Car-park operators and showrooms keep asking us for something that plugs a car in by itself. I'd like us to build a six-axis collaborative robot arm that stands on a table beside the bay, finds the inlet with a 3D camera and pushes in a CCS type 2 plug. Figure on 300 a year. People will stand right next to it, so it has to notice a bump and stop, and it must hold its position when the power is cut.

It should carry 5 kg at the flange, tool included, and reach 909 mm from the shoulder axis to the last wrist axis. I want 180°/s at every joint and repeatability within 0.2 mm. Plugging in or out can take 100 N, and somebody will lean on the camera with about 150 N. Keep it under 24 kg with plug and camera, so two people can lift it. It works under a roof but gets dust and splashes, so aim for IP54. With the charging cable on, the base must still swing 100° each way. We'll also sell the arm bare, and then every joint but the elbow should do a full turn both ways.

The table has four M8 threads and two 8 mm dowels on a 132 mm circle, and the foot has to stay inside 170 mm. The tool flange is ISO 9409-1-50-4-M6 and the plug face IEC 62196-3, configuration FF. Our control box gives 48 V and 200 W on average; the charger under the table gives 500 V DC at 50 A. We have our own machine shop and assembly benches, and regular suppliers for sheet metal, presswork, castings, forgings, extrusions, plastics, rubber, printed parts, finishing and electronics.

# The design

**Five kilos at 909 mm**

The shoulder pitch joint, J2, decides most of this arm. The payload alone puts 5 × 9.81 × 0.909 = 44.6 N m on it. A plain size 25 strain wave unit is rated for 108 N m average and 157 N m peak, which leaves 63 N m for the arm's own weight. My mass estimate uses up all of that, so every joint gets the high-torque version, about 30% stronger at the same size: 140 and 204 N m here. The motor gives 112 N m, so every gram beyond the elbow still counts.

Repeatability asks for gears without backlash: 0.2 mm at 909 mm is 45 seconds of arc. That rules out ordinary planetary gears and points to strain wave units, with one encoder on the motor and a second on the output.

For the layout I weigh a forearm roll with a compact wrist against three parallel pitch axes with an offset wrist. The first needs drives buried in the forearm. The second lets each joint be the same T-shaped barrel, with the drive along the barrel and the next link on a side port, so I take it. The lengths are 440 mm from J2 to J3, 365 mm to J4 and 104 mm to J6, which add up to 909. The forearm runs beside the upper arm with 104 mm between centre lines, which leaves 31 mm between the two tubes when folded.

One joint size throughout would be simplest to stock. But a size 25 drive weighs 1.85 kg more than a size 14, and three of them in the wrist add 46 N m at J2. So there are three sizes: 25 at J1 and J2, 20 at J3 and 14 in the wrist. Their flanges, turned to 110, 90 and 70 mm, give barrels of 116, 96 and 76 mm.

**A charging cable too thick for the wrist**

For 50 A and a full-section earth I use three 16 mm² cores, about 7.3 mm each over the insulation. Bundled, they need a 15.7 mm circle, and the size 14 reducer has a 14 mm bore. Size 20 in the wrist would pass them but adds 22 N m at J2, which I don't have.

So the charging cores and the camera's lead go outside, loose in a 34.5 mm corrugated conduit 2 m long. It slides in three flared holders on the arm and swivels in a split socket on the tool. The price is range: with the conduit on, the controller keeps J1 to ±120° and the other joints to narrower limits. Only power and data for the arm itself pass through the joints.

**Inside a joint**

A frameless motor drives the wave generator through a hollow shaft. A cable tube inside that shaft, fixed to the output, keeps the wires off the spinning metal and carries the output's encoder ring back to the drive board. The tube's bore is 10.9 mm in the larger joints and 6.5 mm in the wrist, for bundles of 3.7 and 2.7 mm.

At 100:1 and 80% efficiency the motors give 1.4 × 80 = 112 N m, 0.75 × 80 = 60 N m and 0.25 × 80 = 20 N m, against gear ratings of 140, 64 and 14, so in the two larger sizes the motor sets the limit. The spring-applied brakes hold 260, 130 and 30 N m at the output. Coils, gate drivers and logic hang on a second 48 V line that no turning motor can feed. The stop button opens both lines, so the brakes close whatever the firmware does.

Reducer and motor can share one ring of screws into a seat in the barrel. The can is turned, because reducer, stator and bearing must share an axis to keep a 0.6 mm air gap.

**Castings, tubes and covers**

The six housings and the elbow bend are sand cast in A356. Their insides widen behind the machined seats, so a die's steel cores couldn't be withdrawn, and 300 to 900 a year of each suits a sand pattern. Links join by a spigot in a bore with eight radial screws, which a stretched silicone band hides.

The arm tubes are 6061, 76.2 and 69.85 mm across, bonded over turned fittings. At J2's peak the upper tube's bored end sees 204 N m over 8,430 mm³, or 24 MPa. Its glue, 24 mm long on 72 mm, would see 1.0 MPa if the same 204 N m came as torsion. A dowel in each fitting sits in a notch of the tube and keeps J2, J3 and J4 parallel.

The base is turned from 6061 bar. Scallops open to the rim take the table screws, which keeps the foot to 150 mm. Caps are moulded PC-ABS on a sponge seal. Their screws stay dry, since thread locker crazes that plastic, and a silicone rim over the heads keeps them in.

**The plug and the camera**

An 8 mm plate on the tool flange carries everything. The contacts are turned copper, silver plated, each trapped between a ledge in the plug face and a retainer on two pillars. Face and retainer are moulded in a V0 glass-filled polyamide, because they touch live metal. The plug body seals the wiring and carries the face. It is sintered PA12, which makes its hollow hump without a mould. A temperature sensor sits against each power contact. The power contacts lie uppermost, but cars have them below: missed. The plug has to turn half round on its plate, and a new path for its cores has to be worked out.

The camera stands beside and above the plug on a post and a 4.76 mm shelf. A 150 N hand near its far end acts 101 mm from the post: 15.2 N m over a 34 mm wide section is 118 MPa, against about 275 for 6061-T6.

**Building and servicing it**

Each joint is built on the bench: stator and bearing into the can, rotor and shaft onto the reducer, both into the housing, then brake, encoder rings and board from the cap end. The modules are joined from the base outward, and the wires are threaded at mid-travel with slack to twist both ways. The plug is wired in the open on its plate; body and face then slide over it and come off the same way. A board is reached by peeling off a rim and taking out three screws. To lift it out, the bus plug has to come off its wires and the encoder ring above the board has to be warmed off the cable tube. To take off the brake, the motor's ring has to be warmed off the shaft as well.

**Against the brief**

- Payload, 5 kg: not shown yet with the load's centre 909 mm from J2, since the estimated 108 N m comes close to the motor's 112 and the arm has still to be weighed. With the flange turned outward a centre on its face can reach 944 mm, which puts J2 about 2 N m over a plain reducer's average rating, but well under the 140 N m of the high-torque one. J2's motor has 112 N m for the 110 or so in that corner, which is to be tested. With the load's centre 100 mm ahead of the flange it reaches 1,024 mm, and J2 needs 50 + 63 = 113 N m: missed, so J2 must get a stronger motor or a lighter arm. That load's lever on J4 is 219 mm, so 5 kg takes 10.7 N m and the wrist's own weight about 2. A plain reducer bears 11 N m and would allow 4.2 kg there; the high-torque one bears 14 against 12.7: met by that estimate, since the wrist's weight would have to be over half as much again to use up the rest.
- Reach: met, 909 mm.
- Speed, 180°/s: met at J3 to J6, whose motors turn at 3,500 and 5,000 rpm where 3,000 will do. At J1 and J2 a winding for 2,400 rpm at full torque would give only 144°/s, so theirs is for 180 / 6 × 100 = 3,000 rpm, which takes about a quarter more current, 11.5 A. The motors reach the speed, but J2's alone then gives 108 × 3.14 / 0.8 = 424 W of the 500 W allowed to all drives, so whether enough is left for its losses and the other joints is to be checked.
- Repeatability, bump sensing by motor current, finding the inlet with the camera, and IP54: to be tested.
- Plugging force, 100 N: it puts at most 100 × 0.139 = 13.9 N m on J4. With the plug level, payload and wrist add 9.5 and about 2, which makes 25.4 N m, under the 29 its motor gives at 5 A. With a level push or pull J2 sees at most about 150 N m with the arm's weight. Its reducer takes 204, but at the 15 A that its connector carries the motor gives only 112 × 15 / 11.5 = 146. Met for level inlets, for the seconds it lasts, except at full stretch well above or below the shoulder: missed there. Straight up or down at full stretch J2 would see 110 + 100 × 0.944 = 204 N m, so missed there too. Either J2 gets a stronger drive and connector, or the controller has to refuse such inlets, which is for the buyer to decide.
- Hand on the camera, 150 N: met by the shelf and, with the camera upright, by J5 at 16 N m plus 9.5 of payload and J6 at 17 N m, against 29 from their motors. With the camera turned over or tilted, the lever can reach 190 mm on J6 and 218 mm on J5, which makes 28.5 and 33 N m before any weight. The wrist's reducers take 36 N m at their peak, but its brakes hold only 30: missed by J5, and J6 has 1.5 N m left for the tool's weight, too little to call it met. Missed by J4, which can see 33 N m even with the camera upright. With the arm stretched it is also missed by J3, at 150 × 0.584 = 88 N m and 5 × 9.81 × 0.469 = 23 N m of payload against 107, and by J2, at 150 × 1.024 = 154 N m and the arm's own 63 against 204. The arm parks folded. During a charge it can't, so how much of the hand's load plug and inlet then carry has to be checked. The camera also has to sit closer to J6, and the wrist needs stronger brakes in longer barrels, since posts and encoder ring hem in the present ones; both have to be worked out with the weights added.
- Holding without power: met for the rated loads, 112, 60 and 14 N m against brakes of 260, 130 and 30.
- Mass: 21.5 kg estimated against 24; to be weighed.
- Swing with the cable on: 120° each way at the present limits. These have to shrink for the conduit's sake, so the 100° is to be checked again.
- Bare arm: met at J1 and J4 to J6, ±360°, though J4 passes the forearm only with the flange turned away from it. J2 can turn as far, but on a table the top stops the upper arm about 100° from upright: missed there. I ask the buyer whether that will do on a table. The elbow has ±160°.
- Foot: met, 150 mm. The table, flange and plug patterns are as given, but the conduit's foot also needs a hole and two M4 threads in the table, which the buyer has yet to agree to.
- Supply: the controller caps the drives at 10.4 A, about 500 W. The 200 W average is to be tested.
- Charging, 500 V and 50 A: the power cores carry 50 / 16 = 3.1 A/mm²; heating and insulation are to be tested.

The conduit is the weak spot. I estimate that it bends to a 50 mm radius inside its limits, where 70 is usual. The corners of the range are therefore for setting up, not for every charge, and the conduit is a wearing part. It holds 500 V beside people, so the controller's limits have to shrink until it keeps 70 mm, and J1's 100° be checked again.

I have yet to put the changes still open into the model that follows. Plug, conduit, J2's motor, wrist brakes and the camera's place hold up its release.

design.py (build123d, millimetres) builds the pieces and their assembly, and ends with product, the parts list, where each made piece names the folder of its shop programs. Its other words: bodies: what moves as one, the first standing still; joins: how the copies of a body hold; joints: a tree, each at 0 in the pose drawn; couples: gears, screws, belts and cables; order: each copy with the way it comes from, and how far; show: about six seconds of the product at work; stands: false if it is held, hung or bolted down; mounted: what a wall, door or bench holds; yearly: how many are made in a year; spec: the ratings, loads, sizes and flows of such a product; drives: what moves each axis; tools: tool points with their payload; unit: two parts of one bought reducer or screw; harnesses: wires and cables with their ends, holds and runs, cut to length. Part 1 of 4:

FILE: design.py
"""Six-axis collaborative arm, 5 kg and 909 mm, with a CCS type 2 charging plug, a 3D camera and a dress pack."""

import math
from collections import defaultdict
from functools import cache
from types import SimpleNamespace as Sizes

from build123d import *


# ---------------------------------------------------------------- axes and pose
BASE_HEIGHT = 66
UPPER_ARM = 440  # J2 to J3
FOREARM = 365  # J3 to J4
FOREARM_OFFSET = 49  # J3 seam to the forearm's centre line
POSE = (160.5, 2, 56, -157, 165, 214)
ELBOW_SWING = 160  # each way from straight
RATIO, EFFICIENCY = 100, 0.8

# ---------------------------------------------------------------- fits and screws
SLIP, WIDE_SLIP = 0.04, 0.1  # off a spigot that goes in by hand, and off a motor can or a spigot over 90 across
BEARING_PLAY = 0.02  # thin rings are not pressed: they are set in a retaining compound that lets go when warmed
BEARING_END_ROOM = 1  # the wave generator locates the rotor shaft, whose shoulder stands this far off the rear bearing
BOND = 0.05  # glue line of turned seats
DRAFT, FINE_DRAFT = 1.5, 0.6  # of mouldings
TUBE_BOND = 0.12  # glue line in the bored end of an arm tube
PITCH = {2.5: 0.45, 3: 0.5, 4: 0.7, 6: 1}
CLEARANCE = {2.5: 2.7, 3: 3.4, 4: 4.5, 6: 6.6, 8: 9}
CAP_HEAD = {2.5: (4.5, 2), 3: (5.5, 2.5), 4: (7, 3), 6: (10, 5)}  # ISO 4762: head, key
BUTTON_HEAD = {2.5: (4.7, 1.4, 1.5), 3: (5.7, 1.65, 2), 4: (7.6, 2.2, 2.5)}  # ISO 7380: head, height, key
SUNK_HEAD = 2.24  # ISO 10642: head over thread
SUNK_BELOW = 0.2
DOWEL_D, DOWEL_LENGTH, DOWEL_PROUD = 3, 8, 3
DOWEL_SLOT, DOWEL_PLAY = 1, 0.02  # the pilot centres a hub, so its dowel lies in a radial slot
LOCK_WASHER = {4: (4.3, 8, 0.5), 6: (6.4, 11, 0.7)}  # DIN 6798 A, pressed flat: hole, outside, thickness
NYLON_WASHER = (3.2, 7, 0.5)
EARTH_LUG = {4: 0.8, 6: 1.5}  # thickness of the ring under each earth screw

# ---------------------------------------------------------------- joint modules
CAP_SLANT = 13
CAP_HEIGHT, CAP_FLANGE, CAP_WALL, CAP_RIM = 7.5, 2.8, 2.2, 10
CAP_DRAFT, RIM_HEIGHT = 0.2, 7.4
GATE_FLAT = 0.55  # on a cap's edge, so that the gate's vestige stays clear of the rim
RIM_STRETCH = 0.021  # the share by which a rim is moulded smaller than its seat
GASKET_CORD, GASKET_STEP = 1.5, 1  # sponge cord under the cap, squeezed by a third
LUG_ANGLES, LUG_D, LUG_DEPTH, LUG_INSET = (60, 180, 300), 7, 8, 5.2
SEAM_GAP, DUST_RING_WIDTH, DUST_RING_WALL = 1.2, 4, 1.2
LIP_REACH, LIP_PRESS, DUST_RING_CLEAR = 1.2, 0.35, 0.3
BAND_WALL, BAND_STRETCH = 1, 1.2
PORT_ANGLES = [22.5 + 45 * k for k in range(8)]  # radial screws under each band
PORT_LEDGE = 3  # cast wall inside a port's bore
CAN_FLANGE, CAN_WEB, CAN_WALL, BRAKE_PILOT = 3, 6, 2, 1
OUTPUT_PILOT, INPUT_LENGTH, INPUT_PILOT = 2, 6, 3
BEARING_WIDTH = 4
BRAKE_HEIGHT = 12
BRAKE_HUB, BRAKE_HUB_LIFT, DISC_PLAY = 7, 0.5, 0.06  # the square hub that the disc floats on
STANDOFF, STANDOFF_STUD, STANDOFF_ANGLES = 18, 4.5, (30, 150, 270)
BRAKE_SPACER = STANDOFF + BRAKE_PILOT - BRAKE_HEIGHT  # where the board stands on the brake
LEAD_SLOT = 3  # between the centres of the slot for the motor's leads
BOARD = 1.6
# code rings for the iC-MU head: 32 pairs of 1.28 poles on the master track, and the nonius track 3.6 further in
POLE_PAIRS, POLE, TRACKS_APART = 32, 1.28, 3.6
HEAD_R = POLE_PAIRS * POLE / math.pi - TRACKS_APART / 2
CODE_D, CODE_DISC, CODE_SEAT, CODE_LIP = 30, 2, 3.6, 1
RING_GAP = 1.3  # from the board to each code ring, of which the head takes 0.9
CLIP_REACH, CLIP_TAB, CLIP_WALL, CLIP_WIDTH = 7, 1.6, 0.8, 6  # P-clips of the bus
TIE_MOUNT = (12, 6, 3)
BUSH_FLANGE, BUSH_LENGTH, BUSH_MOUTH, BUSH_SUNK = 2, 14, 4, 0.2
SHAFT_FLAT = 0.6


def port(d, bore, depth, screw, band):
    """A socket that takes a hub or a tube fitting: outside, bore, its depth, the radial screws and the band over them."""
    return Sizes(d=d, bore=bore, depth=depth, screw=screw, band=band, neck=d - 2 * BAND_WALL, screw_length={3: 8, 4: 10}[screw])


# bearings and board behind the motor, and the posts of the bus clips (x, y, turn); the shoulder and elbow sizes share them
LARGE = Sizes(name="Large", tail=20, tail_bore=15, bearing=27, bearing_name="6704 ZZ", tube=12.7, tube_bore=10.9, tube_bearing=19.05, tube_bearing_name="R1212 ZZ",
              post_r=31.5, board=74, board_hole=15, notches=(), notch_r=0, lead_angle=230, coil_angle=300, bundle=3.7, clips={"shaft": (11.5, -15, -30), "port": (31, -3.5, 0)})
SMALL = Sizes(name="Small", tail=12, tail_bore=9, bearing=18, bearing_name="6701 ZZ", tube=7.938, tube_bore=6.54, tube_bearing=12.7, tube_bearing_name="R1810 ZZ",
              post_r=22.6, board=65, board_hole=10, notches=(0, *LUG_ANGLES), notch_r=6.5, lead_angle=60, coil_angle=180, bundle=2.7)
SMALL.clips = {"shaft": (0, -SMALL.post_r, -20)}


def module(name, d, length, wall, seat_ring, port_z, port_x, blend, side, gear, motor, brake, rear, hub_plate, shaft_screw):
    """One size of joint. z runs from the running seam toward the cap, x toward the side port."""
    j = Sizes(**locals())
    j.skirt = gear.od + 0.6
    j.can_d = gear.body + 2 * CAN_WALL
    j.flange_z = gear.screw + 1
    j.gear_z = j.flange_z + gear.flange
    j.seat_z = j.gear_z + CAN_FLANGE
    j.gear_end = j.gear_z + gear.depth
    j.input_z = j.gear_end + INPUT_LENGTH
    j.rotor_z = j.input_z + 1.5
    j.stack_z = j.rotor_z + 2
    j.stack_end = j.stack_z + motor.stack
    j.web_z = j.stack_end + motor.winding + 1.5
    j.can_end = j.web_z + CAN_WEB
    j.brake_z = j.can_end - BRAKE_PILOT
    j.board_z = j.can_end + STANDOFF
    j.flat_z = j.brake_z + BRAKE_HUB_LIFT
    j.motor_ring_z, j.output_ring_z = j.board_z - RING_GAP, j.board_z + BOARD + RING_GAP
    j.shaft_end = j.motor_ring_z - CODE_DISC
    j.shaft_head_z = j.input_z + shaft_screw - 4.5
    j.tube_z = BUSH_MOUTH - gear.proud
    j.tube_length = round(j.output_ring_z + CODE_SEAT - j.tube_z, 1)
    j.board_on_brake = brake.pcd == 2 * rear.post_r
    j.rated = min(gear.rated, round(RATIO * EFFICIENCY * motor.torque))
    j.amps = round(motor.amps * j.rated / (RATIO * EFFICIENCY * motor.torque), 1)
    j.can_bore = motor.od - 2 * motor.rim + 1.8
    j.lead_r = j.can_bore / 2 - motor.slot / 2 - 0.3
    return j


SHOULDER = module("Shoulder", d=116, length=122, wall=4, seat_ring=10, port_z=72, port_x=73, blend=3, side=port(114, 104, 16, 4, 11.5), rear=LARGE, hub_plate=5, shaft_screw=20,
                  gear=Sizes(size=25, od=110, flange=9, pcd=102, count=12, screw=4, screw_length=20, body=90, depth=27.5, proud=10.5, bore=29, shaft=35, out_d=76, out_pcd=57, out_count=12,
                             out_screw=4, out_length=12, in_d=42, in_pcd=35.5, rated=140, peak=204, grams=(1390, 460, 140)),
                  motor=Sizes(od=85, stack=13, winding=5.5, gap_d=63, bore=51, rim=2.2, slot=6, torque=1.4, amps=11.5, rpm=3000, grams=(164, 168, 120)),
                  brake=Sizes(d=70, pcd=63, angles=(90, 210, 330), torque=2.6, grams=280))
ELBOW = module("Elbow", d=96, length=105, wall=3.5, seat_ring=9, port_z=55, port_x=70, blend=10, side=port(70, 60, 16, 4, 11), rear=LARGE, hub_plate=4, shaft_screw=20,
               gear=Sizes(size=20, od=90, flange=8, pcd=84, count=12, screw=3, screw_length=16, body=74, depth=25.5, proud=8.5, bore=21, shaft=26, out_d=62, out_pcd=46, out_count=8,
                          out_screw=4, out_length=10, in_d=34, in_pcd=27.5, rated=64, peak=107, grams=(930, 294, 82)),
               motor=Sizes(od=70, stack=10, winding=5, gap_d=51, bore=40, rim=2, slot=5.2, torque=0.75, amps=7.2, rpm=3500, grams=(89, 103, 72)),
               brake=Sizes(d=56, pcd=50, angles=(0, 120, 240), torque=1.3, grams=170))
WRIST = module("Wrist", d=76, length=104, wall=3.5, seat_ring=8, port_z=56, port_x=48, blend=1.5, side=port(74, 66, 12, 3, 8), rear=SMALL, hub_plate=3, shaft_screw=16,
               gear=Sizes(size=14, od=70, flange=7, pcd=64, count=8, screw=3, screw_length=16, body=54, depth=26, proud=8.5, bore=14, shaft=18, out_d=45, out_pcd=34, out_count=8,
                          out_screw=3, out_length=8, in_d=27, in_pcd=20.5, rated=14, peak=36, grams=(480, 146, 48)),
               motor=Sizes(od=50, stack=8, winding=4, gap_d=35, bore=26, rim=1.6, slot=4.2, torque=0.25, amps=3.4, rpm=5000, grams=(40, 43, 33)),
               brake=Sizes(d=39, pcd=33, angles=(0, 120, 240), torque=0.3, grams=80))
MODULES = (SHOULDER, SHOULDER, ELBOW, WRIST, WRIST, WRIST)

# ---------------------------------------------------------------- base
FOOT_D, FOOT_EDGE, BASE_NECK, FLARE_Z, FLARE_R = 150, 11, 112, 32, 30
FOOT_PCD, SCALLOP_D, SCALLOP_Z, FOOT_ANGLES = 132, 18, 9, (45, 135, 225, 315)
FOOT_DOWEL, FOOT_DOWEL_DEPTH, FOOT_DOWEL_ANGLES = 8, 8, (90, 270)
BASE_TURN = 102  # the socket looks backward
BASE_BORE, COVER_D, COVER_RECESS, COVER_SHEET, COVER_PCD, COVER_ANGLES = 100, 117, 4, 1.52, 109, (20, 110, 200, 290)
SOCKET_Z, SOCKET_X, SOCKET_SEAT, SOCKET_THREAD, SOCKET_PITCH, SOCKET_PINS = 35, 54.5, 24, 16, 1.5, 7
EARTH_R, EARTH_ANGLE, CLIP_POST = 42, 90, (21.4, 4.8)
BASE_DECK = BASE_HEIGHT - SHOULDER.gear.proud - SHOULDER.hub_plate

# ---------------------------------------------------------------- arms
BEND_HUB, BEND_ARM = port(94, 86, 13, 3, 9), port(80, 70, 16, 4, 11)
BEND_PIVOT, BEND_PORT_X, BEND_WALL = 50, 62, 4
UPPER_TUBE, FORE_TUBE = Sizes(d=76.2, wall=2.4, bore=72.2), Sizes(d=69.85, wall=2, bore=66.5)
TUBE_LAP, LAP_WALL = 24, 2.5
CLOCK_PIN, CLOCK_Z, NOTCH, NOTCH_PLAY = 6, 3, 3.5, 0.03  # a dowel in each fitting lies in a notch of the tube, which keeps J2, J3 and J4 parallel
UPPER_FOOT, UPPER_HEAD, FORE_ROOT, FORE_END = 72, 38, 27, 24  # lengths of the four tube fittings
UPPER_TUBE.length = UPPER_ARM - SHOULDER.port_x - ELBOW.port_x - UPPER_FOOT - UPPER_HEAD
FORE_TUBE.length = FOREARM - BEND_PORT_X - WRIST.port_x - FORE_ROOT - FORE_END

# ---------------------------------------------------------------- tool: z from the J6 seam outward, x toward the camera
FLANGE_D, FLANGE_BODY, FLANGE_FACE = 78, 31, 37
ISO_FACE, ISO_RECESS, ISO_DEPTH, ISO_PCD, ISO_DOWEL, ISO_ANGLES = 63, 31.5, 6, 50, 6, (45, 135, 225, 315)  # ISO 9409-1-50-4-M6
FLANGE_ROOM, FLANGE_FLOOR = 60, 28
FITTING_Z, FITTING_R, FITTING_SEAT, FITTING_THREAD, FITTING_PITCH = 20.5, 38, 13, 8, 0.5  # button and tool socket
TOOL_SOCKET_PROUD = 5
ANGLE_PLUG_NOSE, ANGLE_PLUG_AXIS, ANGLE_PLUG_TAIL, ANGLE_PLUG_TURN = 10, 16, 25, 25  # M12
TOOL_BOARD_D, TOOL_BOARD_PCD, TOOL_BOARD_ANGLES, TOOL_SPACER = 58, 50, (90, 180, 270), 2
TOOL_TIE_X, TOOL_TIE_HOLES = 7, 6.5  # a tie through two holes holds the bus
PLATE, PLATE_HEAD_X, PLATE_HEAD_R, PLATE_TOP, PLATE_SPIGOT = 8, 57, 31, 84, 4
PLATE_FRONT = FLANGE_FACE + PLATE
CHEEK_XS, CHEEK, CHEEK_Y, CHEEK_HEIGHT, CHEEK_SCREW_Z = (-2, 33), 9, 30.6, 11, 6  # lugs that the plug body is screwed to
CONDUIT_D, CONDUIT_BORE, CONDUIT_X, CONDUIT_LENGTH = 34.5, 26, 58, 2000
CONDUIT_PITCH, CONDUIT_ROOT = 4.5, 31.5  # of its grooves
# the conduit arches up and sideways out of a short socket on the plate; two ribs keep it there and let it swivel
END_D, END_RISE, END_SIDE, END_FLOOR, END_SOCKET = 39.4, 5, 20, 10, 8
END_Y, END_BORE, END_RIB, END_SPLIT, END_GAP = -1.5, 35.4, 6.5, 35, 0.3
END_SCREW_Y, END_EAR, END_BOSS, END_BOSS_D = 22.5, 3, 7, 7  # the clamp's two screws
END_FEET, END_HOLE, END_FOOT = [(42, -9), (54, 16)], 3.8, 8.1  # the cradle's two screws
CABLE_X, CABLE_HOLE, THROAT_D, THROAT_PLAY = 54.5, 22, 19.4, 0.2  # the cradle's spigot lines the plate's hole, and the cores are potted in it
LEAD_D, LEAD_AT, LEAD_HOLE, GROMMET_FLANGE, GROMMET_PRESS = 4.4, (44, 25), 7, (9, 1), 0.4  # the camera's lead and its seal
POST_WIDTH, POST_HEIGHT, POST_SCREWS = 28, 24, 16
SHELF, SHELF_DEPTH, SHELF_END = 4.76, 34, -100
CAMERA, CAMERA_Y, CAMERA_END = (38, 145, 49), -55, 4
CAMERA_SCREWS = [(y, z) for y in (-88, -42) for z in (10, 26)]  # from the shelf's rear edge
CAMERA_LIGHTS, CAMERA_LIGHT_D = (14, 26), 3
CAMERA_X = PLATE_TOP + POST_HEIGHT + SHELF
PLUG_LENGTH = 112
PLUG_WALL, PLUG_BOSS = 3.2, 9.5
SEAL_LIP = (PLUG_WALL - GASKET_CORD) / 2
# sections of the body: lowest x, highest x, half width and corner; hump and belly each end in a rounded edge, a step above the nose
HUMP = Sizes(low=-35.5, high=68, half=34, corner=28, length=75, edge=10)
BELLY = Sizes(low=HUMP.low, high=30, half=HUMP.half, corner=HUMP.corner, length=HUMP.length, edge=3)
NOSE = Sizes(low=-30, high=50, half=28.5, corner=19, taper=1.5)
SCOOP = Sizes(x=0, z=48, corner=16, blend=10, floor=NOSE.half + 0.1)  # in each flank, open to the top and the front
# IEC 62196-3 configuration FF (CCS type 2), power contacts uppermost
AC_X, AC_D, AC_FLAT, AC_CORNER, AC_LENGTH = -7, 51, 19, 3.5, 30
DC_X, DC_PITCH, DC_D, DC_LENGTH = 35, 27, 27, 41
SIGNAL_X, SIGNAL_PITCH = AC_X - 11.2, 16
SHROUD_HOLES = [(DC_X, 30, 6), (AC_X, 23, 5)]  # in both flanks: x, z, diameter
FACE_PLATE, FACE_BLOCK, SHROUD_WALL, LEAD_IN, BOSS_D = 3, 7, 1.8, 0.6, 6.6
FACE_SCREWS, FACE_SCREW_HEAD = [(14, -21), (14, 21)], 6
RETAINER, RETAINER_GAP, RETAINER_SCREWS = 5, 0.3, [(5, -12), (5, 12)]  # it stands on two pillars, clear of the face
PILLAR, PILLAR_STUD = PLUG_LENGTH - FACE_BLOCK - RETAINER, 8
BARRIER, BARRIER_WALL = 20, 1.8  # the retainer's sleeve round each crimp
SENSOR_D, SENSOR_OFFSET = 3, 6.8  # a Pt1000 probe against the collar of each power contact
COLLAR, BARREL = 2, 14  # of each contact
O_RING, O_RING_DEPTH, O_RING_ROOM = 1.5, 1.15, 2  # ahead of each collar
PIN_PLAY, LOUVRE_SEAT, LOUVRE_LENGTH, LOUVRE_STRIP, LOUVRE_PRESS = 0.2, 1, 12, 0.15, 0.3  # the spring band in each socket
LOUVRE_SPRING = 0.09  # by which it is wider than its seat
LOCK_WINDOW, LOCK_Z = (8, 6), 11  # in the flat, for the car's locking pin
POWER = Sizes(name="Power contact", pin=8, d=12, wire=5.8, length=DC_LENGTH, at=[(DC_X, -DC_PITCH / 2), (DC_X, DC_PITCH / 2)])
EARTH = Sizes(name="Earth contact", pin=6, d=9, wire=5.8, length=AC_LENGTH, at=[(AC_X, 0)])
SIGNAL = Sizes(name="Signal contact", pin=3, d=5, wire=1.5, length=AC_LENGTH, at=[(SIGNAL_X, -SIGNAL_PITCH / 2), (SIGNAL_X, SIGNAL_PITCH / 2)])
CONTACTS = (POWER, EARTH, SIGNAL)

# ---------------------------------------------------------------- conduit holders: z out from the arm's surface, x along the arm
HOLDER_HEIGHT, SADDLE, SADDLE_TOP, STEM_D = 55, (30, 36, 12), 25, 26
STRAP_WIDTH, STRAP, STRAP_LIFT = 10, 0.7, 4
RING_D, RING_LENGTH, RING_BEAD, RING_BEAD_WIDTH, EAR_Y, EAR, EAR_HEIGHT = 42, 38, 47, 6, 25, 9, 3.5
RING_BORE, RING_MOUTH = 36.5, 41.5  # the conduit slides and turns in it
# the conduit's foot leans over the table, so that the shoulder passes above it
CONDUIT_FOOT_XY, CONDUIT_FOOT_TURN, CONDUIT_FOOT_LEAN, CONDUIT_FOOT_FLOOR, CONDUIT_FOOT_MOUTH = (-45, 160), 48, 55, 32, 60
CONDUIT_FOOT_FLANGE, CONDUIT_FOOT_EARS, CONDUIT_FOOT_EAR = (37, 22, 3), 52, 11  # half axes and thickness; two ears for M4
CATCHES_APART, CATCH_Z, CATCH_BACK, CATCH_LAND, CATCH_RAMP = 33, 3, 0.7, 0.5, 2  # in the conduit's foot, from its floor
TAPPING = {2.9: (5.5, 2.4, 2.3), 3.5: (7, 2.6, 2.8), 4.8: (9.5, 3.7, 3.8)}  # head, its height, pilot hole

UP = (Align.CENTER, Align.CENTER, Align.MIN)
DOWN = (Align.CENTER, Align.CENTER, Align.MAX)


# ================================================================ shared features
def polar(r, angle, z=0):
    return r * math.cos(math.radians(angle)), r * math.sin(math.radians(angle)), z


def spigot(bore):
    return bore - (WIDE_SLIP if bore > 90 else SLIP)


def spaced(count):
    """Angles of a bolt circle, which straddles the x axis."""
    return [(k + 0.5) * 360 / count for k in range(count)]


def half_section(corners):
    """Sketch of a round piece from corners (diameter, z), each with an optional chamfer "C" or radius "R"."""
    with BuildSketch() as section:
        Polygon(*[(d / 2, z) for d, z, *_ in corners], align=None)
        for d, z, *edge in corners:
            if edge:
                corner = section.vertices().sort_by_distance((d / 2, z, 0))[0]
                (chamfer if edge[0] == "C" else fillet)(corner, edge[1])
    return section.sketch


def revolved(corners):
    with BuildPart() as piece:
        revolve(Plane.XZ * half_section(corners), Axis.Z)
    return piece.part


def sleeve(outer, inner, low, high):
    with BuildPart() as piece:
        with BuildSketch(Plane.XY.offset(low)):
            Circle(outer / 2)
            Circle(inner / 2, mode=Mode.SUBTRACT)
        extrude(amount=high - low)
    return piece.part


def egg(r0, r1, apart):
    """Sketch of two circles, at the origin and along x, with their tangents."""
    lean = math.degrees(math.acos((r0 - r1) / apart))
    (x0, y0, _), (x1, y1, _) = polar(r0, lean), polar(r1, lean)
    with BuildSketch() as outline:
        with BuildLine():
            ThreePointArc((x0, y0), (-r0, 0), (x0, -y0))
            Line((x0, -y0), (apart + x1, -y1))
            ThreePointArc((apart + x1, -y1), (apart + r1, 0), (apart + x1, y1))
            Line((apart + x1, y1), (x0, y0))
        make_face()
    return outline.sketch


def port_frame(j):
    """The mouth of a housing's side port; z points out of it."""
    return Pos(j.port_x, 0, j.port_z) * Rot(0, 90, 0)


def cap_frame(j):
    return Pos(0, 0, j.length) * Rot(0, -CAP_SLANT, 0)


def radial_seats(p):
    """The heads of a port's screws, in the frame of its mouth."""
    return [Rot(0, 0, a) * Pos(p.neck / 2 - SUNK_BELOW, 0, -p.band / 2) * Rot(0, 90, 0) for a in PORT_ANGLES]


def countersink(screw, depth):
    head, hole = SUNK_HEAD * screw, screw + 0.2
    return revolved([(0, 1), (head + 0.45, 1), (head + 0.45, 0.225), (hole, (hole - head) / 2), (hole, -depth), (0, -depth)])


def pilot_hole(screw, depth):
    """For a tapping screw."""
    d = TAPPING[screw][2]
    return revolved([(0, 0), (d, 0), (d, -depth), (0, -depth)])


def port_cuts(p):
    """What is machined out of a port: bore with its lead-in, the band's rebate, and the countersunk holes."""
    with BuildPart() as cuts:
        add(revolved([(0, 1), (p.bore + 3, 1), (p.bore, -0.5), (p.bore, -p.depth), (0, -p.depth)]))
        add(sleeve(p.d + 0.6, p.neck, -p.band, 1))
        with Locations(*radial_seats(p)):
            add(countersink(p.screw, (p.neck - p.bore) / 2 + 1))
    return cuts.part


def spigot_threads(p):
    """The tapped holes of the hub or fitting that goes into a port."""
    hole = revolved([(0, 0), (p.screw, 0), (p.screw, -p.screw_length - 0.5), (0, -p.screw_length - 0.5)])
    return [seat * hole for seat in radial_seats(p)]


def cap_axes(j, inset=0):
    """Half axes of the ellipse in which the slant cuts the barrel."""
    return j.d / 2 / math.cos(math.radians(CAP_SLANT)) - inset, j.d / 2 - inset


def lug_points(j):
    a, b = cap_axes(j, LUG_INSET)
    return [(polar(a, angle)[0], polar(b, angle)[1]) for angle in LUG_ANGLES]


# ================================================================ housings
def housing_skin(j, stock=0):
    """Barrel and side port, blended, and cut off at the slant; stock lengthens the three open ends."""
    with BuildPart() as skin:
        with Locations((0, 0, SEAM_GAP - stock)):
            Cylinder(j.d / 2, 2 * j.length, align=UP, rotation=(0, 0, 180))
        with BuildSketch(Plane.YZ):
            with Locations((0, j.port_z)):
                Circle(j.side.d / 2)
        extrude(amount=j.port_x + stock)
        fillet([e for e in skin.edges() if e.geom_type not in (GeomType.CIRCLE, GeomType.LINE)], j.blend)
        split(bisect_by=Plane(cap_frame(j)).offset(stock), keep=Keep.BOTTOM)
    return skin.part


def housing_room(j, stock=0, beyond=1):
    """The cored inside, with the reducer's seat ring and the cap's lugs left standing"""
    p, inner, back = j.side, j.d - 2 * j.wall, j.seat_z + j.seat_ring
    throat, wide = p.bore - 2 * PORT_LEDGE, p.d - 2 * j.wall
    with BuildPart() as room:
        with Locations((0, 0, j.seat_z + 1)):
            Cylinder(inner / 2, 2 * j.length, align=UP, rotation=(0, 0, 180))
        split(bisect_by=Plane(cap_frame(j)).offset(beyond), keep=Keep.BOTTOM)
        add(port_frame(j) * revolved([(0, beyond), (throat, beyond), (throat, -p.depth - 2), (wide, -p.depth - 7), (wide, -j.port_x), (0, -j.port_x)]))
        with Locations((0, 0, back)):
            Cylinder(j.d / 2 - 2.5, back, align=DOWN, mode=Mode.SUBTRACT)
        skirt, bore = j.skirt - 2 * stock, j.can_d - 2 * stock
        add(revolved([(0, SEAM_GAP - beyond), (skirt, SEAM_GAP - beyond), (skirt, j.seat_z - stock), (bore, j.seat_z - stock, "C", 0.4), (bore, back + 1), (0, back + 1)]))
        with BuildSketch(Plane(cap_frame(j)).offset(-LUG_DEPTH)):
            for point, angle in zip(lug_points(j), LUG_ANGLES):
                with Locations(Pos(*point) * Rot(0, 0, angle) * Pos(LUG_D, 0)):
                    SlotCenterToCenter(2 * LUG_D, LUG_D)
        extrude(amount=LUG_DEPTH + beyond + 1, mode=Mode.SUBTRACT)
    return room.part


def housing(j):
    with BuildPart() as casting:
        add(housing_skin(j))
        add(housing_room(j), mode=Mode.SUBTRACT)
        add(sleeve(j.d + 1, j.d - 2 * DUST_RING_WALL, 0, DUST_RING_WIDTH), mode=Mode.SUBTRACT)
        with Locations(*[polar(j.gear.pcd / 2, a, j.seat_z) for a in spaced(j.gear.count)]):
            Cylinder(j.gear.screw / 2, j.seat_ring, align=UP, mode=Mode.SUBTRACT)
        add(port_frame(j) * port_cuts(j.side), mode=Mode.SUBTRACT)
        with Locations(*[cap_frame(j) * Pos(*point) for point in lug_points(j)]):
            Cylinder(3 / 2, LUG_DEPTH, align=DOWN, mode=Mode.SUBTRACT)
    return casting.part


def make_shoulder_housing():
    return housing(SHOULDER)


def make_elbow_housing():
    return housing(ELBOW)


def make_wrist_housing():
    return housing(WRIST)


BEND_MOUTH = Pos(BEND_PORT_X, 0, -FOREARM_OFFSET) * Rot(0, 90, 0)
BEND_PORTS = ((Location(), BEND_HUB), (BEND_MOUTH, BEND_ARM))


def bend_body(wall=0, beyond=0):
    """The quarter turn from the J3 output to the forearm, which narrows as it turns."""
    steps, sections = 6, []
    first, last = BEND_PIVOT, FOREARM_OFFSET - BEND_HUB.band
    for k in range(steps + 1):
        part = (1 - math.cos(math.pi * k / steps)) / 2
        place = Pos(BEND_PIVOT, 0, -BEND_HUB.band) * Rot(0, -90 * k / steps, 0) * Pos(-first - (last - first) * part, 0, 0)
        sections.append(Face(Wire.make_circle((BEND_HUB.d + (BEND_ARM.d - BEND_HUB.d) * part) / 2 - wall, Plane(place))))
    with BuildPart() as bend:
        loft(sections)
        extrude(sections[0], amount=BEND_HUB.band + beyond, dir=(0, 0, 1))
        extrude(sections[-1], amount=BEND_PORT_X - BEND_PIVOT + beyond, dir=(1, 0, 0))
    return bend.part


def bend_room(beyond=1):
    """The cored inside, with a thick ring at each port"""
    with BuildPart() as room:
        add(bend_body(BEND_WALL, -1))
        for mouth, p in BEND_PORTS:
            throat = p.bore - 2 * PORT_LEDGE
            add(mouth * revolved([(throat, 0), (p.d - 4, 0), (p.d - 4, -p.depth - 6), (throat, -p.depth - 2)]), mode=Mode.SUBTRACT)
        for mouth, p in BEND_PORTS:
            with Locations(mouth * Pos(0, 0, beyond)):
                Cylinder(p.bore / 2 - PORT_LEDGE, beyond + 2, align=DOWN)
    return room.part


def make_elbow_bend():
    with BuildPart() as casting:
        add(bend_body())
        add(bend_room(), mode=Mode.SUBTRACT)
        for mouth, p in BEND_PORTS:
            add(mouth * port_cuts(p), mode=Mode.SUBTRACT)
    return casting.part


# ================================================================ caps, seals and bands
def cap_outside(j):
    with BuildPart() as outside:
        with BuildSketch():
            Ellipse(*cap_axes(j, 1.2))
        with BuildSketch(Plane.XY.offset(CAP_FLANGE)):
            Ellipse(*cap_axes(j, 1.3))
        loft()
        with BuildSketch(Plane.XY.offset(CAP_FLANGE)):
            Ellipse(*cap_axes(j, CAP_RIM - CAP_DRAFT))
        with BuildSketch(Plane.XY.offset(CAP_HEIGHT)):
            Ellipse(*cap_axes(j, CAP_RIM))
        loft()
        with Locations(*[(x, y, CAP_FLANGE - SUNK_BELOW) for x, y in lug_points(j)]):
            add(countersink(3, CAP_FLANGE), mode=Mode.SUBTRACT)
        split(bisect_by=Plane.YZ.offset(cap_axes(j, 1.2 + GATE_FLAT)[0]), keep=Keep.BOTTOM)
    return outside.part


def cap_hollow(j):
    with BuildPart() as hollow:
        with BuildSketch():
            Ellipse(*cap_axes(j, CAP_RIM + CAP_WALL - 1.2))
        with BuildSketch(Plane.XY.offset(CAP_HEIGHT - CAP_WALL)):
            Ellipse(*cap_axes(j, CAP_RIM + CAP_WALL))
        loft()
    return hollow.part


def gasket_step(j):
    with BuildPart() as step:
        with BuildSketch():
            Ellipse(*cap_axes(j, 1))
            Ellipse(*cap_axes(j, 1.2 + GASKET_CORD), mode=Mode.SUBTRACT)
        extrude(amount=GASKET_STEP)
    return step.part


def cap(j):
    with BuildPart() as lid:
        add(cap_outside(j))
        add(cap_hollow(j), mode=Mode.SUBTRACT)
        add(gasket_step(j), mode=Mode.SUBTRACT)
    return lid.part


def make_cap_gasket(j):
    with BuildPart() as gasket:
        with BuildLine(Plane.XY.offset(GASKET_STEP / 2)) as way_round:
            EllipticalCenterArc((0, 0), *cap_axes(j, 1.2 + GASKET_CORD / 2), arc_size=360)
        with BuildSketch(Plane(way_round.line @ 0, z_dir=way_round.line % 0)):
            Circle(GASKET_CORD / 2)
        sweep()
    return gasket.part


def make_shoulder_cap():
    return cap(SHOULDER)


def make_elbow_cap():
    return cap(ELBOW)


def make_wrist_cap():
    return cap(WRIST)


def rim_hollow(j):
    with BuildPart() as hollow:
        with BuildSketch():
            Ellipse(*cap_axes(j, 1.2))
        extrude(amount=CAP_FLANGE)
        with BuildSketch():
            Ellipse(*cap_axes(j, CAP_RIM - CAP_DRAFT / 2 + RIM_STRETCH * (j.d / 2 - CAP_RIM)))
        extrude(amount=RIM_HEIGHT)
    return hollow.part


def rim_outside(j):
    with BuildPart() as outside:
        for inset, z in ((0, 0), (0.2, CAP_FLANGE + 0.6), (CAP_RIM - 1, RIM_HEIGHT)):
            with BuildSketch(Plane.XY.offset(z)):
                Ellipse(*cap_axes(j, inset))
        loft(ruled=True)
    return outside.part


def cap_rim(j):
    """The soft bevel that is stretched round the cap: it covers the cap's edge and screws."""
    with BuildPart() as rim:
        add(rim_outside(j))
        add(rim_hollow(j), mode=Mode.SUBTRACT)
    return rim.part


def make_shoulder_cap_rim():
    return cap_rim(SHOULDER)


def make_elbow_cap_rim():
    return cap_rim(ELBOW)


def make_wrist_cap_rim():
    return cap_rim(WRIST)


def dust_ring_profile(j):
    """It is bonded to the housing's skirt, and its lip, drawn unbent, presses on the face of the next link."""
    seat, tip = j.d - 2 * DUST_RING_WALL + BOND, j.skirt - 2 * LIP_REACH
    return [(tip, -LIP_PRESS), (tip + 0.8, -LIP_PRESS), (j.skirt + 0.8, DUST_RING_CLEAR), (j.d, DUST_RING_CLEAR, "C", 0.6), (j.d, DUST_RING_WIDTH), (seat, DUST_RING_WIDTH),
            (seat, SEAM_GAP), (j.skirt, SEAM_GAP), (tip, 0.2)]


def make_shoulder_dust_ring():
    return revolved(dust_ring_profile(SHOULDER))


def make_elbow_dust_ring():
    return revolved(dust_ring_profile(ELBOW))


def make_wrist_dust_ring():
    return revolved(dust_ring_profile(WRIST))


def band(p):
    """Drawn unstretched: on its seat it stands half a millimetre proud"""
    return sleeve(p.d, p.neck - BAND_STRETCH, -p.band, 0)


def make_shoulder_band():
    return band(SHOULDER.side)


def make_neck_band():
    return band(ELBOW.side)


def make_elbow_band():
    return band(BEND_HUB)


def make_forearm_band():
    return band(BEND_ARM)


def make_wrist_band():
    return band(WRIST.side)


# ================================================================ inside a joint
def can_profile(j):
    g, m, outer = j.gear, j.motor, max(j.motor.od + 2 * CAN_WALL + 1, 2 * j.rear.post_r + 8)
    return [(g.body + SLIP / 2, j.gear_z, "C", 0.4), (g.od, j.gear_z, "C", 0.3), (g.od, j.seat_z, "C", 0.3), (j.can_d - WIDE_SLIP, j.seat_z), (j.can_d - WIDE_SLIP, j.gear_end + 2),
            (outer, j.gear_end + 6), (outer, j.can_end, "C", 1), (j.brake.d + 0.1, j.can_end, "C", 0.3), (j.brake.d + 0.1, j.brake_z), (j.rear.bearing - 2, j.brake_z),
            (j.rear.bearing - 2, j.web_z + BEARING_WIDTH), (j.rear.bearing + BEARING_PLAY, j.web_z + BEARING_WIDTH), (j.rear.bearing + BEARING_PLAY, j.web_z, "C", 0.3), (j.can_bore, j.web_z),
            (j.can_bore, j.stack_end), (m.od + BOND, j.stack_end), (m.od + BOND, j.gear_end + 1, "C", 0.5), (g.body + SLIP / 2, j.gear_end + 1)]


def motor_can(j):
    """Carries stator, rear bearing, brake and board, and is centred on the reducer's body."""
    with BuildPart() as can:
        revolve(Plane.XZ * half_section(can_profile(j)), Axis.Z)
        with Locations(*[polar(j.gear.pcd / 2, a, j.gear_z) for a in spaced(j.gear.count)]):
            Cylinder(CLEARANCE[j.gear.screw] / 2, CAN_FLANGE, align=UP, mode=Mode.SUBTRACT)
        with Locations(*[polar(j.brake.pcd / 2, a, j.web_z) for a in j.brake.angles], *[polar(j.rear.post_r, a, j.web_z) for a in STANDOFF_ANGLES]):
            Cylinder(2.5 / 2, CAN_WEB, align=UP, mode=Mode.SUBTRACT)
        with BuildSketch(Plane.XY.offset(j.web_z)):
            with Locations(polar(j.lead_r, j.rear.lead_angle)):
                SlotCenterToCenter(LEAD_SLOT, j.motor.slot, rotation=j.rear.lead_angle + 90)
        extrude(amount=CAN_WEB, mode=Mode.SUBTRACT)
    return can.part


def make_shoulder_motor_can():
    return motor_can(SHOULDER)


def make_elbow_motor_can():
    return motor_can(ELBOW)


def make_wrist_motor_can():
    return motor_can(WRIST)


def shaft_profile(j):
    r, nose, collar, seat, shoulder = j.rear, j.input_z - INPUT_PILOT, max(j.motor.bore, j.gear.in_d) + 3, j.motor.bore - BOND, j.web_z - BEARING_END_ROOM
    return [(j.gear.in_d + SLIP / 2, nose, "C", 0.3), (collar, nose, "C", 0.3), (collar, j.rotor_z), (seat, j.rotor_z), (seat, j.shaft_head_z, "C", 0.3), (r.tail + 1.6, j.shaft_head_z),
            (r.tail + 1.6, shoulder), (r.tail - BEARING_PLAY, shoulder), (r.tail - BEARING_PLAY, j.shaft_end, "C", 0.3), (r.tail_bore, j.shaft_end), (r.tail_bore, j.input_z + BEARING_WIDTH + 0.5),
            (r.tube_bearing - 1.6, j.input_z + BEARING_WIDTH + 0.5), (r.tube_bearing - 1.6, j.input_z + BEARING_WIDTH), (r.tube_bearing + BEARING_PLAY, j.input_z + BEARING_WIDTH),
            (r.tube_bearing + BEARING_PLAY, j.input_z, "C", 0.3), (j.gear.in_d + SLIP / 2, j.input_z)]


def rotor_shaft(j):
    with BuildPart() as shaft:
        revolve(Plane.XZ * half_section(shaft_profile(j)), Axis.Z)
        with Locations(*[polar(j.gear.in_pcd / 2, a, j.input_z) for a in spaced(6)]):
            Cylinder(3.2 / 2, j.shaft_head_z - j.input_z, align=UP, mode=Mode.SUBTRACT)
        with Locations((j.rear.tail / 2 - SHAFT_FLAT, 0, j.flat_z)):  # the flat that drives the brake's hub, which stops on its end
            Box(2, j.rear.tail, 2 * BRAKE_HEIGHT, align=(Align.MIN, Align.CENTER, Align.MIN), mode=Mode.SUBTRACT)
    return shaft.part


def make_shoulder_rotor_shaft():
    return rotor_shaft(SHOULDER)


def make_elbow_rotor_shaft():
    return rotor_shaft(ELBOW)


def make_wrist_rotor_shaft():
    return rotor_shaft(WRIST)


def output_pocket(j, seam=0):
    """Corners of the stepped pocket that takes a reducer's output, from the cable hole outward."""
    g = j.gear
    face = seam - g.proud
    return [(g.shaft + 1, face - j.hub_plate, "C", 1), (g.shaft + 1, face), (g.out_d + SLIP / 2, face), (g.out_d + SLIP / 2, face + OUTPUT_PILOT, "C", 0.3), (g.body + 1.4, face + OUTPUT_PILOT)]


def dowel_slot(j):
    with BuildSketch() as slot:
        with Locations((j.gear.out_pcd / 2, 0)):
            SlotCenterToCenter(DOWEL_SLOT, DOWEL_D + DOWEL_PLAY)
    return slot.sketch


def output_holes(j, seam=0):
    g, low = j.gear, seam - j.gear.proud - j.hub_plate
    with BuildPart() as holes:
        with Locations(*[polar(g.out_pcd / 2, a, low) for a in spaced(g.out_count)]):
            Cylinder(CLEARANCE[g.out_screw] / 2, j.hub_plate, align=UP)
        extrude(Plane.XY.offset(low) * dowel_slot(j), amount=j.hub_plate)
    return holes.part


def hub_profile(j, p):
    return [*output_pocket(j), (j.gear.body + 1.4, -0.5, "C", 0.3), (spigot(p.bore), -0.5, "C", 0.3), (spigot(p.bore), -j.gear.proud - j.hub_plate, "C", 0.6)]


def hub(j, p):
    with BuildPart() as disc:
        revolve(Plane.XZ * half_section(hub_profile(j, p)), Axis.Z)
        add(output_holes(j), mode=Mode.SUBTRACT)
        add(spigot_threads(p), mode=Mode.SUBTRACT)
    return disc.part


def make_shoulder_hub():
    return hub(SHOULDER, SHOULDER.side)


def make_elbow_hub():
    return hub(ELBOW, BEND_HUB)


def make_wrist_hub():
    return hub(WRIST, WRIST.side)


def bush_profile(j):
    """Its flange is bonded in the output's recess, under the hub; its mouth is rounded for the wires."""
    g, r, face = j.gear, j.rear, -j.gear.proud
    way, grip, body, flange = r.tube_bore, r.tube, min(g.bore - 2, r.tube + 7), g.shaft + 5 - BOND
    return [(way, face + BUSH_SUNK, "R", 3), (flange, face + BUSH_SUNK), (flange, face + BUSH_FLANGE, "C", 0.3), (body, face + BUSH_FLANGE), (body, face + BUSH_LENGTH, "C", 0.5),
            (grip, face + BUSH_LENGTH, "C", 0.4), (grip, j.tube_z), (way, j.tube_z)]


def make_shoulder_cable_bush():
    return revolved(bush_profile(SHOULDER))


def make_elbow_cable_bush():
    return revolved(bush_profile(ELBOW))


def make_wrist_cable_bush():
    return revolved(bush_profile(WRIST))


def cable_tube(j):
    """Keeps the wires off the spinning shaft, and brings the output's angle back to the board."""
    return sleeve(j.rear.tube - SLIP, j.rear.tube_bore, 0, j.tube_length)


def make_shoulder_cable_tube():
    return cable_tube(SHOULDER)


def make_elbow_cable_tube():
    return cable_tube(ELBOW)


def make_wrist_cable_tube():
    return cable_tube(WRIST)


def board_holes(r):
    """For the three screws, and for the clips' posts."""
    screws = [polar(r.post_r, a)[:2] for a in STANDOFF_ANGLES]
    return screws + [(x, y) for x, y, _ in r.clips.values() if r is LARGE]


def drive_board(r):
    with BuildPart() as board:
        with BuildSketch():
            Circle(r.board / 2)
            Circle(r.board_hole / 2, mode=Mode.SUBTRACT)
            with Locations(*board_holes(r)):
                Circle(CLEARANCE[2.5] / 2, mode=Mode.SUBTRACT)
            for angle in r.notches:  # for the wires, and to pass the cap's lugs
                with Locations(polar(r.board / 2, angle)):
                    Circle(r.notch_r, mode=Mode.SUBTRACT)
        extrude(amount=BOARD)
    return board.part


def make_large_drive_board():
    return drive_board(LARGE)


def make_small_drive_board():
    return drive_board(SMALL)


# ================================================================ bought units of a joint, with the reducer and the motor in the joint's frame
def make_reducer_case(j):
    g, nose = j.gear, OUTPUT_PILOT + 0.8 - j.gear.proud
    with BuildPart() as case:
        add(revolved([(g.out_d + 0.9, nose), (g.body, nose, "C", 0.8), (g.body, j.flange_z), (g.od, j.flange_z), (g.od, j.gear_z), (g.body, j.gear_z), (g.body, j.gear_end, "C", 0.8),
                      (g.shaft + 0.9, j.gear_end), (g.shaft + 0.9, j.gear_z - 2), (g.out_d + 0.9, j.gear_z - 2)]))
        with Locations(*[polar(g.pcd / 2, a, j.flange_z) for a in spaced(g.count)]):
            Cylinder(g.screw / 2 + 0.25, g.flange, align=UP, mode=Mode.SUBTRACT)
    return case.part


def make_reducer_output(j):
    g, face = j.gear, -j.gear.proud
    with BuildPart() as output:
        add(revolved([(g.shaft + 5, face), (g.out_d, face, "C", 0.5), (g.out_d, j.gear_z - 2.3), (g.shaft + 0.9, j.gear_z - 2.3), (g.shaft + 0.9, face + BUSH_FLANGE), (g.shaft + 5, face + BUSH_FLANGE)]))
        with Locations(*[polar(g.out_pcd / 2, a, face) for a in spaced(g.out_count)]):
            Cylinder(g.out_screw / 2, 2 * g.out_screw + 1, align=UP, mode=Mode.SUBTRACT)
        with Locations((g.out_pcd / 2, 0, face)):
            Cylinder(DOWEL_D / 2, DOWEL_LENGTH - DOWEL_PROUD, align=UP, mode=Mode.SUBTRACT)
    return output.part


def make_wave_generator(j):
    g, nose = j.gear, BUSH_FLANGE + 1 - j.gear.proud
    with BuildPart() as shaft:
        add(revolved([(g.bore, nose), (g.shaft, nose), (g.shaft, j.gear_end + 0.4), (g.in_d, j.gear_end + 0.4), (g.in_d, j.input_z, "C", 0.5), (g.bore, j.input_z)]))
        with Locations(*[polar(g.in_pcd / 2, a, j.input_z) for a in spaced(6)]):
            Cylinder(3 / 2, 5.3, align=DOWN, mode=Mode.SUBTRACT)
    return shaft.part


def make_stator(j):
    m = j.motor
    with BuildPart() as stack:
        add(revolved([(m.gap_d, j.stack_z), (m.od, j.stack_z), (m.od, j.stack_end, "C", 0.3), (m.gap_d, j.stack_end)]))
        with Locations((0, 0, j.stack_z)):
            with PolarLocations(m.gap_d / 2, 18):  # slot mouths
                Box(2.4, 1.2, m.stack, align=UP, mode=Mode.SUBTRACT)
    return stack.part


def make_windings(j):
    m = j.motor
    outer, inner, low, high = m.od - 2 * m.rim, m.gap_d + 2.6, j.stack_z - m.winding, j.stack_end + m.winding
    with BuildPart() as windings:
        add(revolved([(inner, low, "R", 1.2), (outer, low, "R", 1.2), (outer, j.stack_z), (inner, j.stack_z)]))
        add(revolved([(inner, j.stack_end), (outer, j.stack_end), (outer, high, "R", 1.2), (inner, high, "R", 1.2)]))
    return windings.part


def make_rotor(j):
    m = j.motor
    with BuildPart() as rotor:
        add(revolved([(m.bore, j.rotor_z, "C", 0.4), (m.gap_d - 1.2, j.rotor_z), (m.gap_d - 1.2, j.stack_end + 2), (m.bore, j.stack_end + 2)]))
        with Locations((0, 0, j.rotor_z)):
            with PolarLocations(m.gap_d / 2 - 0.6, 20):  # between the magnets
                Box(4, 0.5, m.stack + 4, align=UP, mode=Mode.SUBTRACT)
    return rotor.part


def make_inner_race(bore, od):
    land = bore + (od - bore) * 0.3
    with BuildPart() as race:
        add(revolved([(bore, 0, "C", 0.25), (land, 0), (land, BEARING_WIDTH), (bore, BEARING_WIDTH, "C", 0.25)]))
        add(sleeve(od - (od - bore) * 0.3 - 0.06, land, 1, BEARING_WIDTH - 1))  # balls and cage
    return race.part


def make_outer_race(bore, od):
    land = od - (od - bore) * 0.3
    return revolved([(land, 0), (od, 0, "C", 0.25), (od, BEARING_WIDTH, "C", 0.25), (land, BEARING_WIDTH)])


def make_brake(j):
    """Friction plate, spacer sleeves, armature and coil body."""
    r, b, plain = j.rear, j.brake, STANDOFF_ANGLES if j.board_on_brake else ()
    with BuildPart() as brake:
        add(revolved([(r.tail + 7, 0), (b.d, 0, "C", 0.3), (b.d, 1.5), (r.tail + 7, 1.5)]))
        add(revolved([(r.tail + 7, 3.7), (b.d, 3.7), (b.d, BRAKE_HEIGHT, "C", 0.4), (r.tail + 7, BRAKE_HEIGHT)]))
        with Locations(*[polar(b.pcd / 2, a) for a in b.angles + plain]):
            Cylinder(2.2, 5, align=UP)
            Hole(CLEARANCE[2.5] / 2)
        with Locations(*[polar(b.pcd / 2, a, BRAKE_HEIGHT) for a in b.angles]):
            Cylinder(2.45, 4, align=DOWN, mode=Mode.SUBTRACT)
    return brake.part


def brake_square(r, play=0):
    with BuildSketch() as square:
        Circle((r.tail + 6 + play) / 2)
        Rectangle(r.tail + 3 + play, r.tail + 3 + play, mode=Mode.INTERSECT)
    return square.sketch


def make_brake_hub(r):
    """It passes the brake's bore, so that a worn brake lifts off it."""
    with BuildPart() as square:
        extrude(brake_square(r), amount=BRAKE_HUB)
        chamfer(square.faces().sort_by(Axis.Z)[-1].edges(), 0.5)
        with BuildSketch():
            Circle((r.tail + BOND) / 2)
            with Locations((r.tail / 2 - SHAFT_FLAT + 0.02, 0)):
                Rectangle(2, r.tail, align=(Align.MIN, Align.CENTER), mode=Mode.SUBTRACT)
        extrude(amount=BRAKE_HUB, mode=Mode.SUBTRACT)
    return square.part


def make_brake_disc(j):
    """Slides on the hub, so that the armature clamps it against the friction plate; drawn released."""
    with BuildPart() as disc:
        with BuildSketch(Plane.XY.offset(1.6)):
            Circle(j.brake.pcd / 2 - 3)
            add(brake_square(j.rear, DISC_PLAY), mode=Mode.SUBTRACT)
        extrude(amount=2)
    return disc.part


def make_motor_ring(r):
    """Under the board, with its magnetic face up on z = 0; it stops on the shaft's end."""
    low = -CODE_DISC - CODE_SEAT
    return revolved([(r.tail_bore, 0), (CODE_D, 0), (CODE_D, -CODE_DISC), (r.tail + 4, -CODE_DISC), (r.tail + 4, low), (r.tail, low, "C", 0.3), (r.tail, -CODE_DISC), (r.tail_bore, -CODE_DISC)])


def make_output_ring(r):
    """Over the board, with its magnetic face down on z = 0; its lip stops on the cable tube's end."""
    bore, top = r.tube - SLIP + BEARING_PLAY, CODE_SEAT + CODE_LIP
    return revolved([(bore, 0, "C", 0.3), (CODE_D, 0), (CODE_D, CODE_DISC), (r.tube + 4, CODE_DISC), (r.tube + 4, top), (r.tube_bore, top), (r.tube_bore, CODE_SEAT), (bore, CODE_SEAT)])


def make_tube_grommet(r):
    """Keeps the wires off the cable tube's edge."""
    shank, bore = r.tube_bore + 0.3, r.tube_bore - 1.2
    return revolved([(bore, -4), (shank, -4, "C", 0.3), (shank, 0), (r.tube, 0), (r.tube, 1), (bore, 1, "R", 0.8)])


def make_standoff(d, flats, length, stud):
    with BuildPart() as post:
        with BuildSketch():
            RegularPolygon(flats / 2, 6, major_radius=False, rotation=30)
        extrude(amount=length)
        Cylinder(d / 2, stud, align=DOWN)
        with Locations((0, 0, length)):
            Cylinder(d / 2, 3 * d, align=DOWN, mode=Mode.SUBTRACT)
    return post.part


def clip_eye(r):
    return 0, CLIP_REACH, r.bundle / 2 + CLIP_WALL


def make_cable_clip(r):
    """The bundle passes its eye along x."""
    with BuildPart() as clip:
        with Locations((0, CLIP_REACH, 0)):
            Box(CLIP_WIDTH, CLIP_REACH + CLIP_WIDTH / 2, CLIP_TAB, align=(Align.CENTER, Align.MAX, Align.MIN))
        Hole(CLEARANCE[2.5] / 2)
        with Locations(Pos(clip_eye(r)) * Rot(0, 90, 0)):
            Cylinder(r.bundle / 2 + CLIP_WALL, CLIP_WIDTH)
            Cylinder(r.bundle / 2, CLIP_WIDTH, mode=Mode.SUBTRACT)
    return clip.part


def make_tie_mount():
    """A saddle for the inside of a tube; the bundle lies on it along x, and the tie passes under its bridge."""
    long, wide, high = TIE_MOUNT
    with BuildPart() as mount:
        Box(long, wide, high, align=UP)
        with Locations(Pos(0, 0, 5 * wide) * Rot(0, 90, 0)):
            Cylinder(5 * wide, long, mode=Mode.INTERSECT)
        with Locations((0, 0, high / 2)):
            Box(long / 3, wide, high / 2, mode=Mode.SUBTRACT)
    return mount.part

# ================================================================ base
def base_profile():
    return [*output_pocket(SHOULDER, BASE_HEIGHT), (SHOULDER.gear.body + 1.4, BASE_HEIGHT, "C", 0.5), (BASE_NECK, BASE_HEIGHT, "C", 0.3), (BASE_NECK, FLARE_Z, "R", FLARE_R),
            (FOOT_D, FOOT_EDGE, "R", 4), (FOOT_D, 0, "C", 1), (COVER_D + 1, 0, "C", 0.5), (COVER_D + 1, COVER_RECESS), (BASE_BORE, COVER_RECESS, "C", 0.5), (BASE_BORE, BASE_DECK, "R", 2)]


SOCKET_SEAT_AT = Pos(SOCKET_X, 0, SOCKET_Z) * Rot(0, 90, 0)


def scallops():
    """Room for the heads of the table's screws, open to the rim."""
    with BuildSketch() as rooms:
        with Locations(*[Rot(0, 0, a) * Pos((FOOT_PCD + SCALLOP_D) / 2, 0) for a in FOOT_ANGLES]):
            SlotCenterToCenter(SCALLOP_D, SCALLOP_D)
    return rooms.sketch


def make_base():
    with BuildPart() as base:
        revolve(Plane.XZ * half_section(base_profile()), Axis.Z)
        add(output_holes(SHOULDER, BASE_HEIGHT), mode=Mode.SUBTRACT)
        extrude(Plane.XY.offset(SCALLOP_Z) * scallops(), amount=BASE_HEIGHT, mode=Mode.SUBTRACT)
        with Locations(*[polar(FOOT_PCD / 2, a, SCALLOP_Z) for a in FOOT_ANGLES]):  # four M8 into the table
            Cylinder(CLEARANCE[8] / 2, SCALLOP_Z, align=DOWN, mode=Mode.SUBTRACT)
        with Locations(*[polar(FOOT_PCD / 2, a) for a in FOOT_DOWEL_ANGLES]):
            Cylinder(FOOT_DOWEL / 2, FOOT_DOWEL_DEPTH, align=UP, mode=Mode.SUBTRACT)
        with Locations(*[polar(COVER_PCD / 2, a, COVER_RECESS) for a in COVER_ANGLES]):
            Cylinder(3 / 2, 8, align=UP, mode=Mode.SUBTRACT)
        with Locations(polar(EARTH_R, EARTH_ANGLE, BASE_DECK)):
            Cylinder(4 / 2, SHOULDER.hub_plate + OUTPUT_PILOT, align=UP, mode=Mode.SUBTRACT)
        with Locations((*CLIP_POST, BASE_DECK)):
            Cylinder(2.5 / 2, SHOULDER.hub_plate, align=UP, mode=Mode.SUBTRACT)
        with Locations(SOCKET_SEAT_AT):
            Cylinder(SOCKET_SEAT / 2, FOOT_D / 2, align=UP, mode=Mode.SUBTRACT)
            Cylinder(SOCKET_THREAD / 2, 10, align=DOWN, mode=Mode.SUBTRACT)
    return base.part


def make_base_cover():
    with BuildPart() as cover:
        with BuildSketch():
            Circle(COVER_D / 2)
            with Locations(*[polar(COVER_PCD / 2, a) for a in COVER_ANGLES]):
                Circle(CLEARANCE[3] / 2, mode=Mode.SUBTRACT)
        extrude(amount=COVER_SHEET)
    return cover.part


def panel_socket(thread, length, flats, nose, proud):
    with BuildPart() as socket:
        Cylinder(thread / 2, length, align=DOWN)
        with BuildSketch():
            RegularPolygon(flats / 2, 6, major_radius=False)
        extrude(amount=proud / 3)
        Cylinder(nose / 2, proud, align=UP)
        with Locations((0, 0, proud)):
            Cylinder(nose / 2 - 1.2, 0.6 * proud, align=DOWN, mode=Mode.SUBTRACT)
    return socket.part


def make_base_socket():
    with BuildPart() as socket:
        add(panel_socket(SOCKET_THREAD, 10, 19, 16, 15))
        with Locations((0, 0), *[polar(SOCKET_PINS / 2, a) for a in spaced(6)]):
            Cylinder(0.625, 13, align=UP)
    return socket.part


# ================================================================ arms
def lap_bore(tube):
    return round(tube.bore - TUBE_BOND - 2 * LAP_WALL)


def fitting_sizes(p, tube, length, outside, inside, pin_angle):
    """A spigot for the port below z = 0, the outside that shows, and a lap that the tube is bonded on, with its dowel."""
    lap, low, high, thick = tube.bore - TUBE_BOND, 0.5 - p.depth, length + TUBE_LAP, p.neck - 2 * p.screw_length
    profile = [(thick, low, "C", 1), (spigot(p.bore), low, "C", 0.6), (spigot(p.bore), 0), (p.d, 0), *outside, (tube.d, length), (lap, length), (lap, high, "C", 0.8),
               (lap_bore(tube), high, "C", 0.5), (lap_bore(tube), inside[1]), (thick, inside[0])]
    return Sizes(port=p, tube=tube, length=length, profile=profile, pin_angle=pin_angle, pin=Rot(0, 0, pin_angle) * Pos(tube.d / 2 - SUNK_BELOW, 0, length + CLOCK_Z) * Rot(0, 90, 0))


FOOT_FITTING = fitting_sizes(SHOULDER.side, UPPER_TUBE, UPPER_FOOT, [(108, 27, "R", 40), (UPPER_TUBE.d, 62, "R", 40)], (29, 60), 90)
HEAD_FITTING = fitting_sizes(ELBOW.side, UPPER_TUBE, UPPER_HEAD, [(UPPER_TUBE.d, 29, "R", 150)], (2, 16), 270)
ROOT_FITTING = fitting_sizes(BEND_ARM, FORE_TUBE, FORE_ROOT, [(BEND_ARM.d, 10, "R", 25), (FORE_TUBE.d, 23, "R", 18)], (2, 10), 270)
END_FITTING = fitting_sizes(WRIST.side, FORE_TUBE, FORE_END, [(FORE_TUBE.d, 18, "R", 80)], (2, 10), 270)


def fitting(f):
    with BuildPart() as piece:
        revolve(Plane.XZ * half_section(f.profile), Axis.Z)
        add(spigot_threads(f.port), mode=Mode.SUBTRACT)
        with Locations(f.pin):
            Cylinder(DOWEL_D / 2, CLOCK_PIN, align=DOWN, mode=Mode.SUBTRACT)
    return piece.part


def make_upper_arm_foot():
    return fitting(FOOT_FITTING)


def make_upper_arm_head():
    return fitting(HEAD_FITTING)


def make_forearm_root():
    return fitting(ROOT_FITTING)


def make_forearm_end():
    return fitting(END_FITTING)


def arm_tube(tube):
    """Bored at both ends, with the two notches in line on its +x side."""
    raw, deep, long = tube.d - 2 * tube.wall, TUBE_LAP + 1, tube.length
    with BuildPart() as piece:
        add(revolved([(tube.bore, 0, "C", 0.3), (tube.d, 0), (tube.d, long), (tube.bore, long, "C", 0.3), (tube.bore, long - deep), (raw, long - deep), (raw, deep), (tube.bore, deep)]))
        with BuildSketch(Plane.YZ):
            with Locations((0, 0), (0, long)):
                SlotCenterToCenter(2 * NOTCH, DOWEL_D + NOTCH_PLAY, rotation=90)
        extrude(amount=tube.d, mode=Mode.SUBTRACT)
    return piece.part


def make_upper_arm_tube():
    return arm_tube(UPPER_TUBE)


def make_forearm_tube():
    return arm_tube(FORE_TUBE)


# ================================================================ tool flange
def flange_profile():
    p = WRIST.side
    return [(p.bore, 0, "C", 0.5), (p.neck, 0), (p.neck, p.band + 0.6), (FLANGE_D, p.band + 0.6, "C", 1.2), (FLANGE_D, FLANGE_BODY, "C", 1), (ISO_FACE, FLANGE_BODY), (ISO_FACE, FLANGE_FACE, "C", 1),
            (ISO_RECESS, FLANGE_FACE, "C", 1), (ISO_RECESS, FLANGE_FACE - ISO_DEPTH), (0, FLANGE_FACE - ISO_DEPTH), (0, FLANGE_FLOOR), (FLANGE_ROOM, FLANGE_FLOOR), (FLANGE_ROOM, p.depth), (p.bore, p.depth)]


FLIP = Rot(0, 180, 0)
BUTTON_SEAT, TOOL_SOCKET_SEAT = (Rot(0, 0, a) * Pos(FITTING_R, 0, FITTING_Z) * Rot(0, 90, 0) for a in (-90, 90))
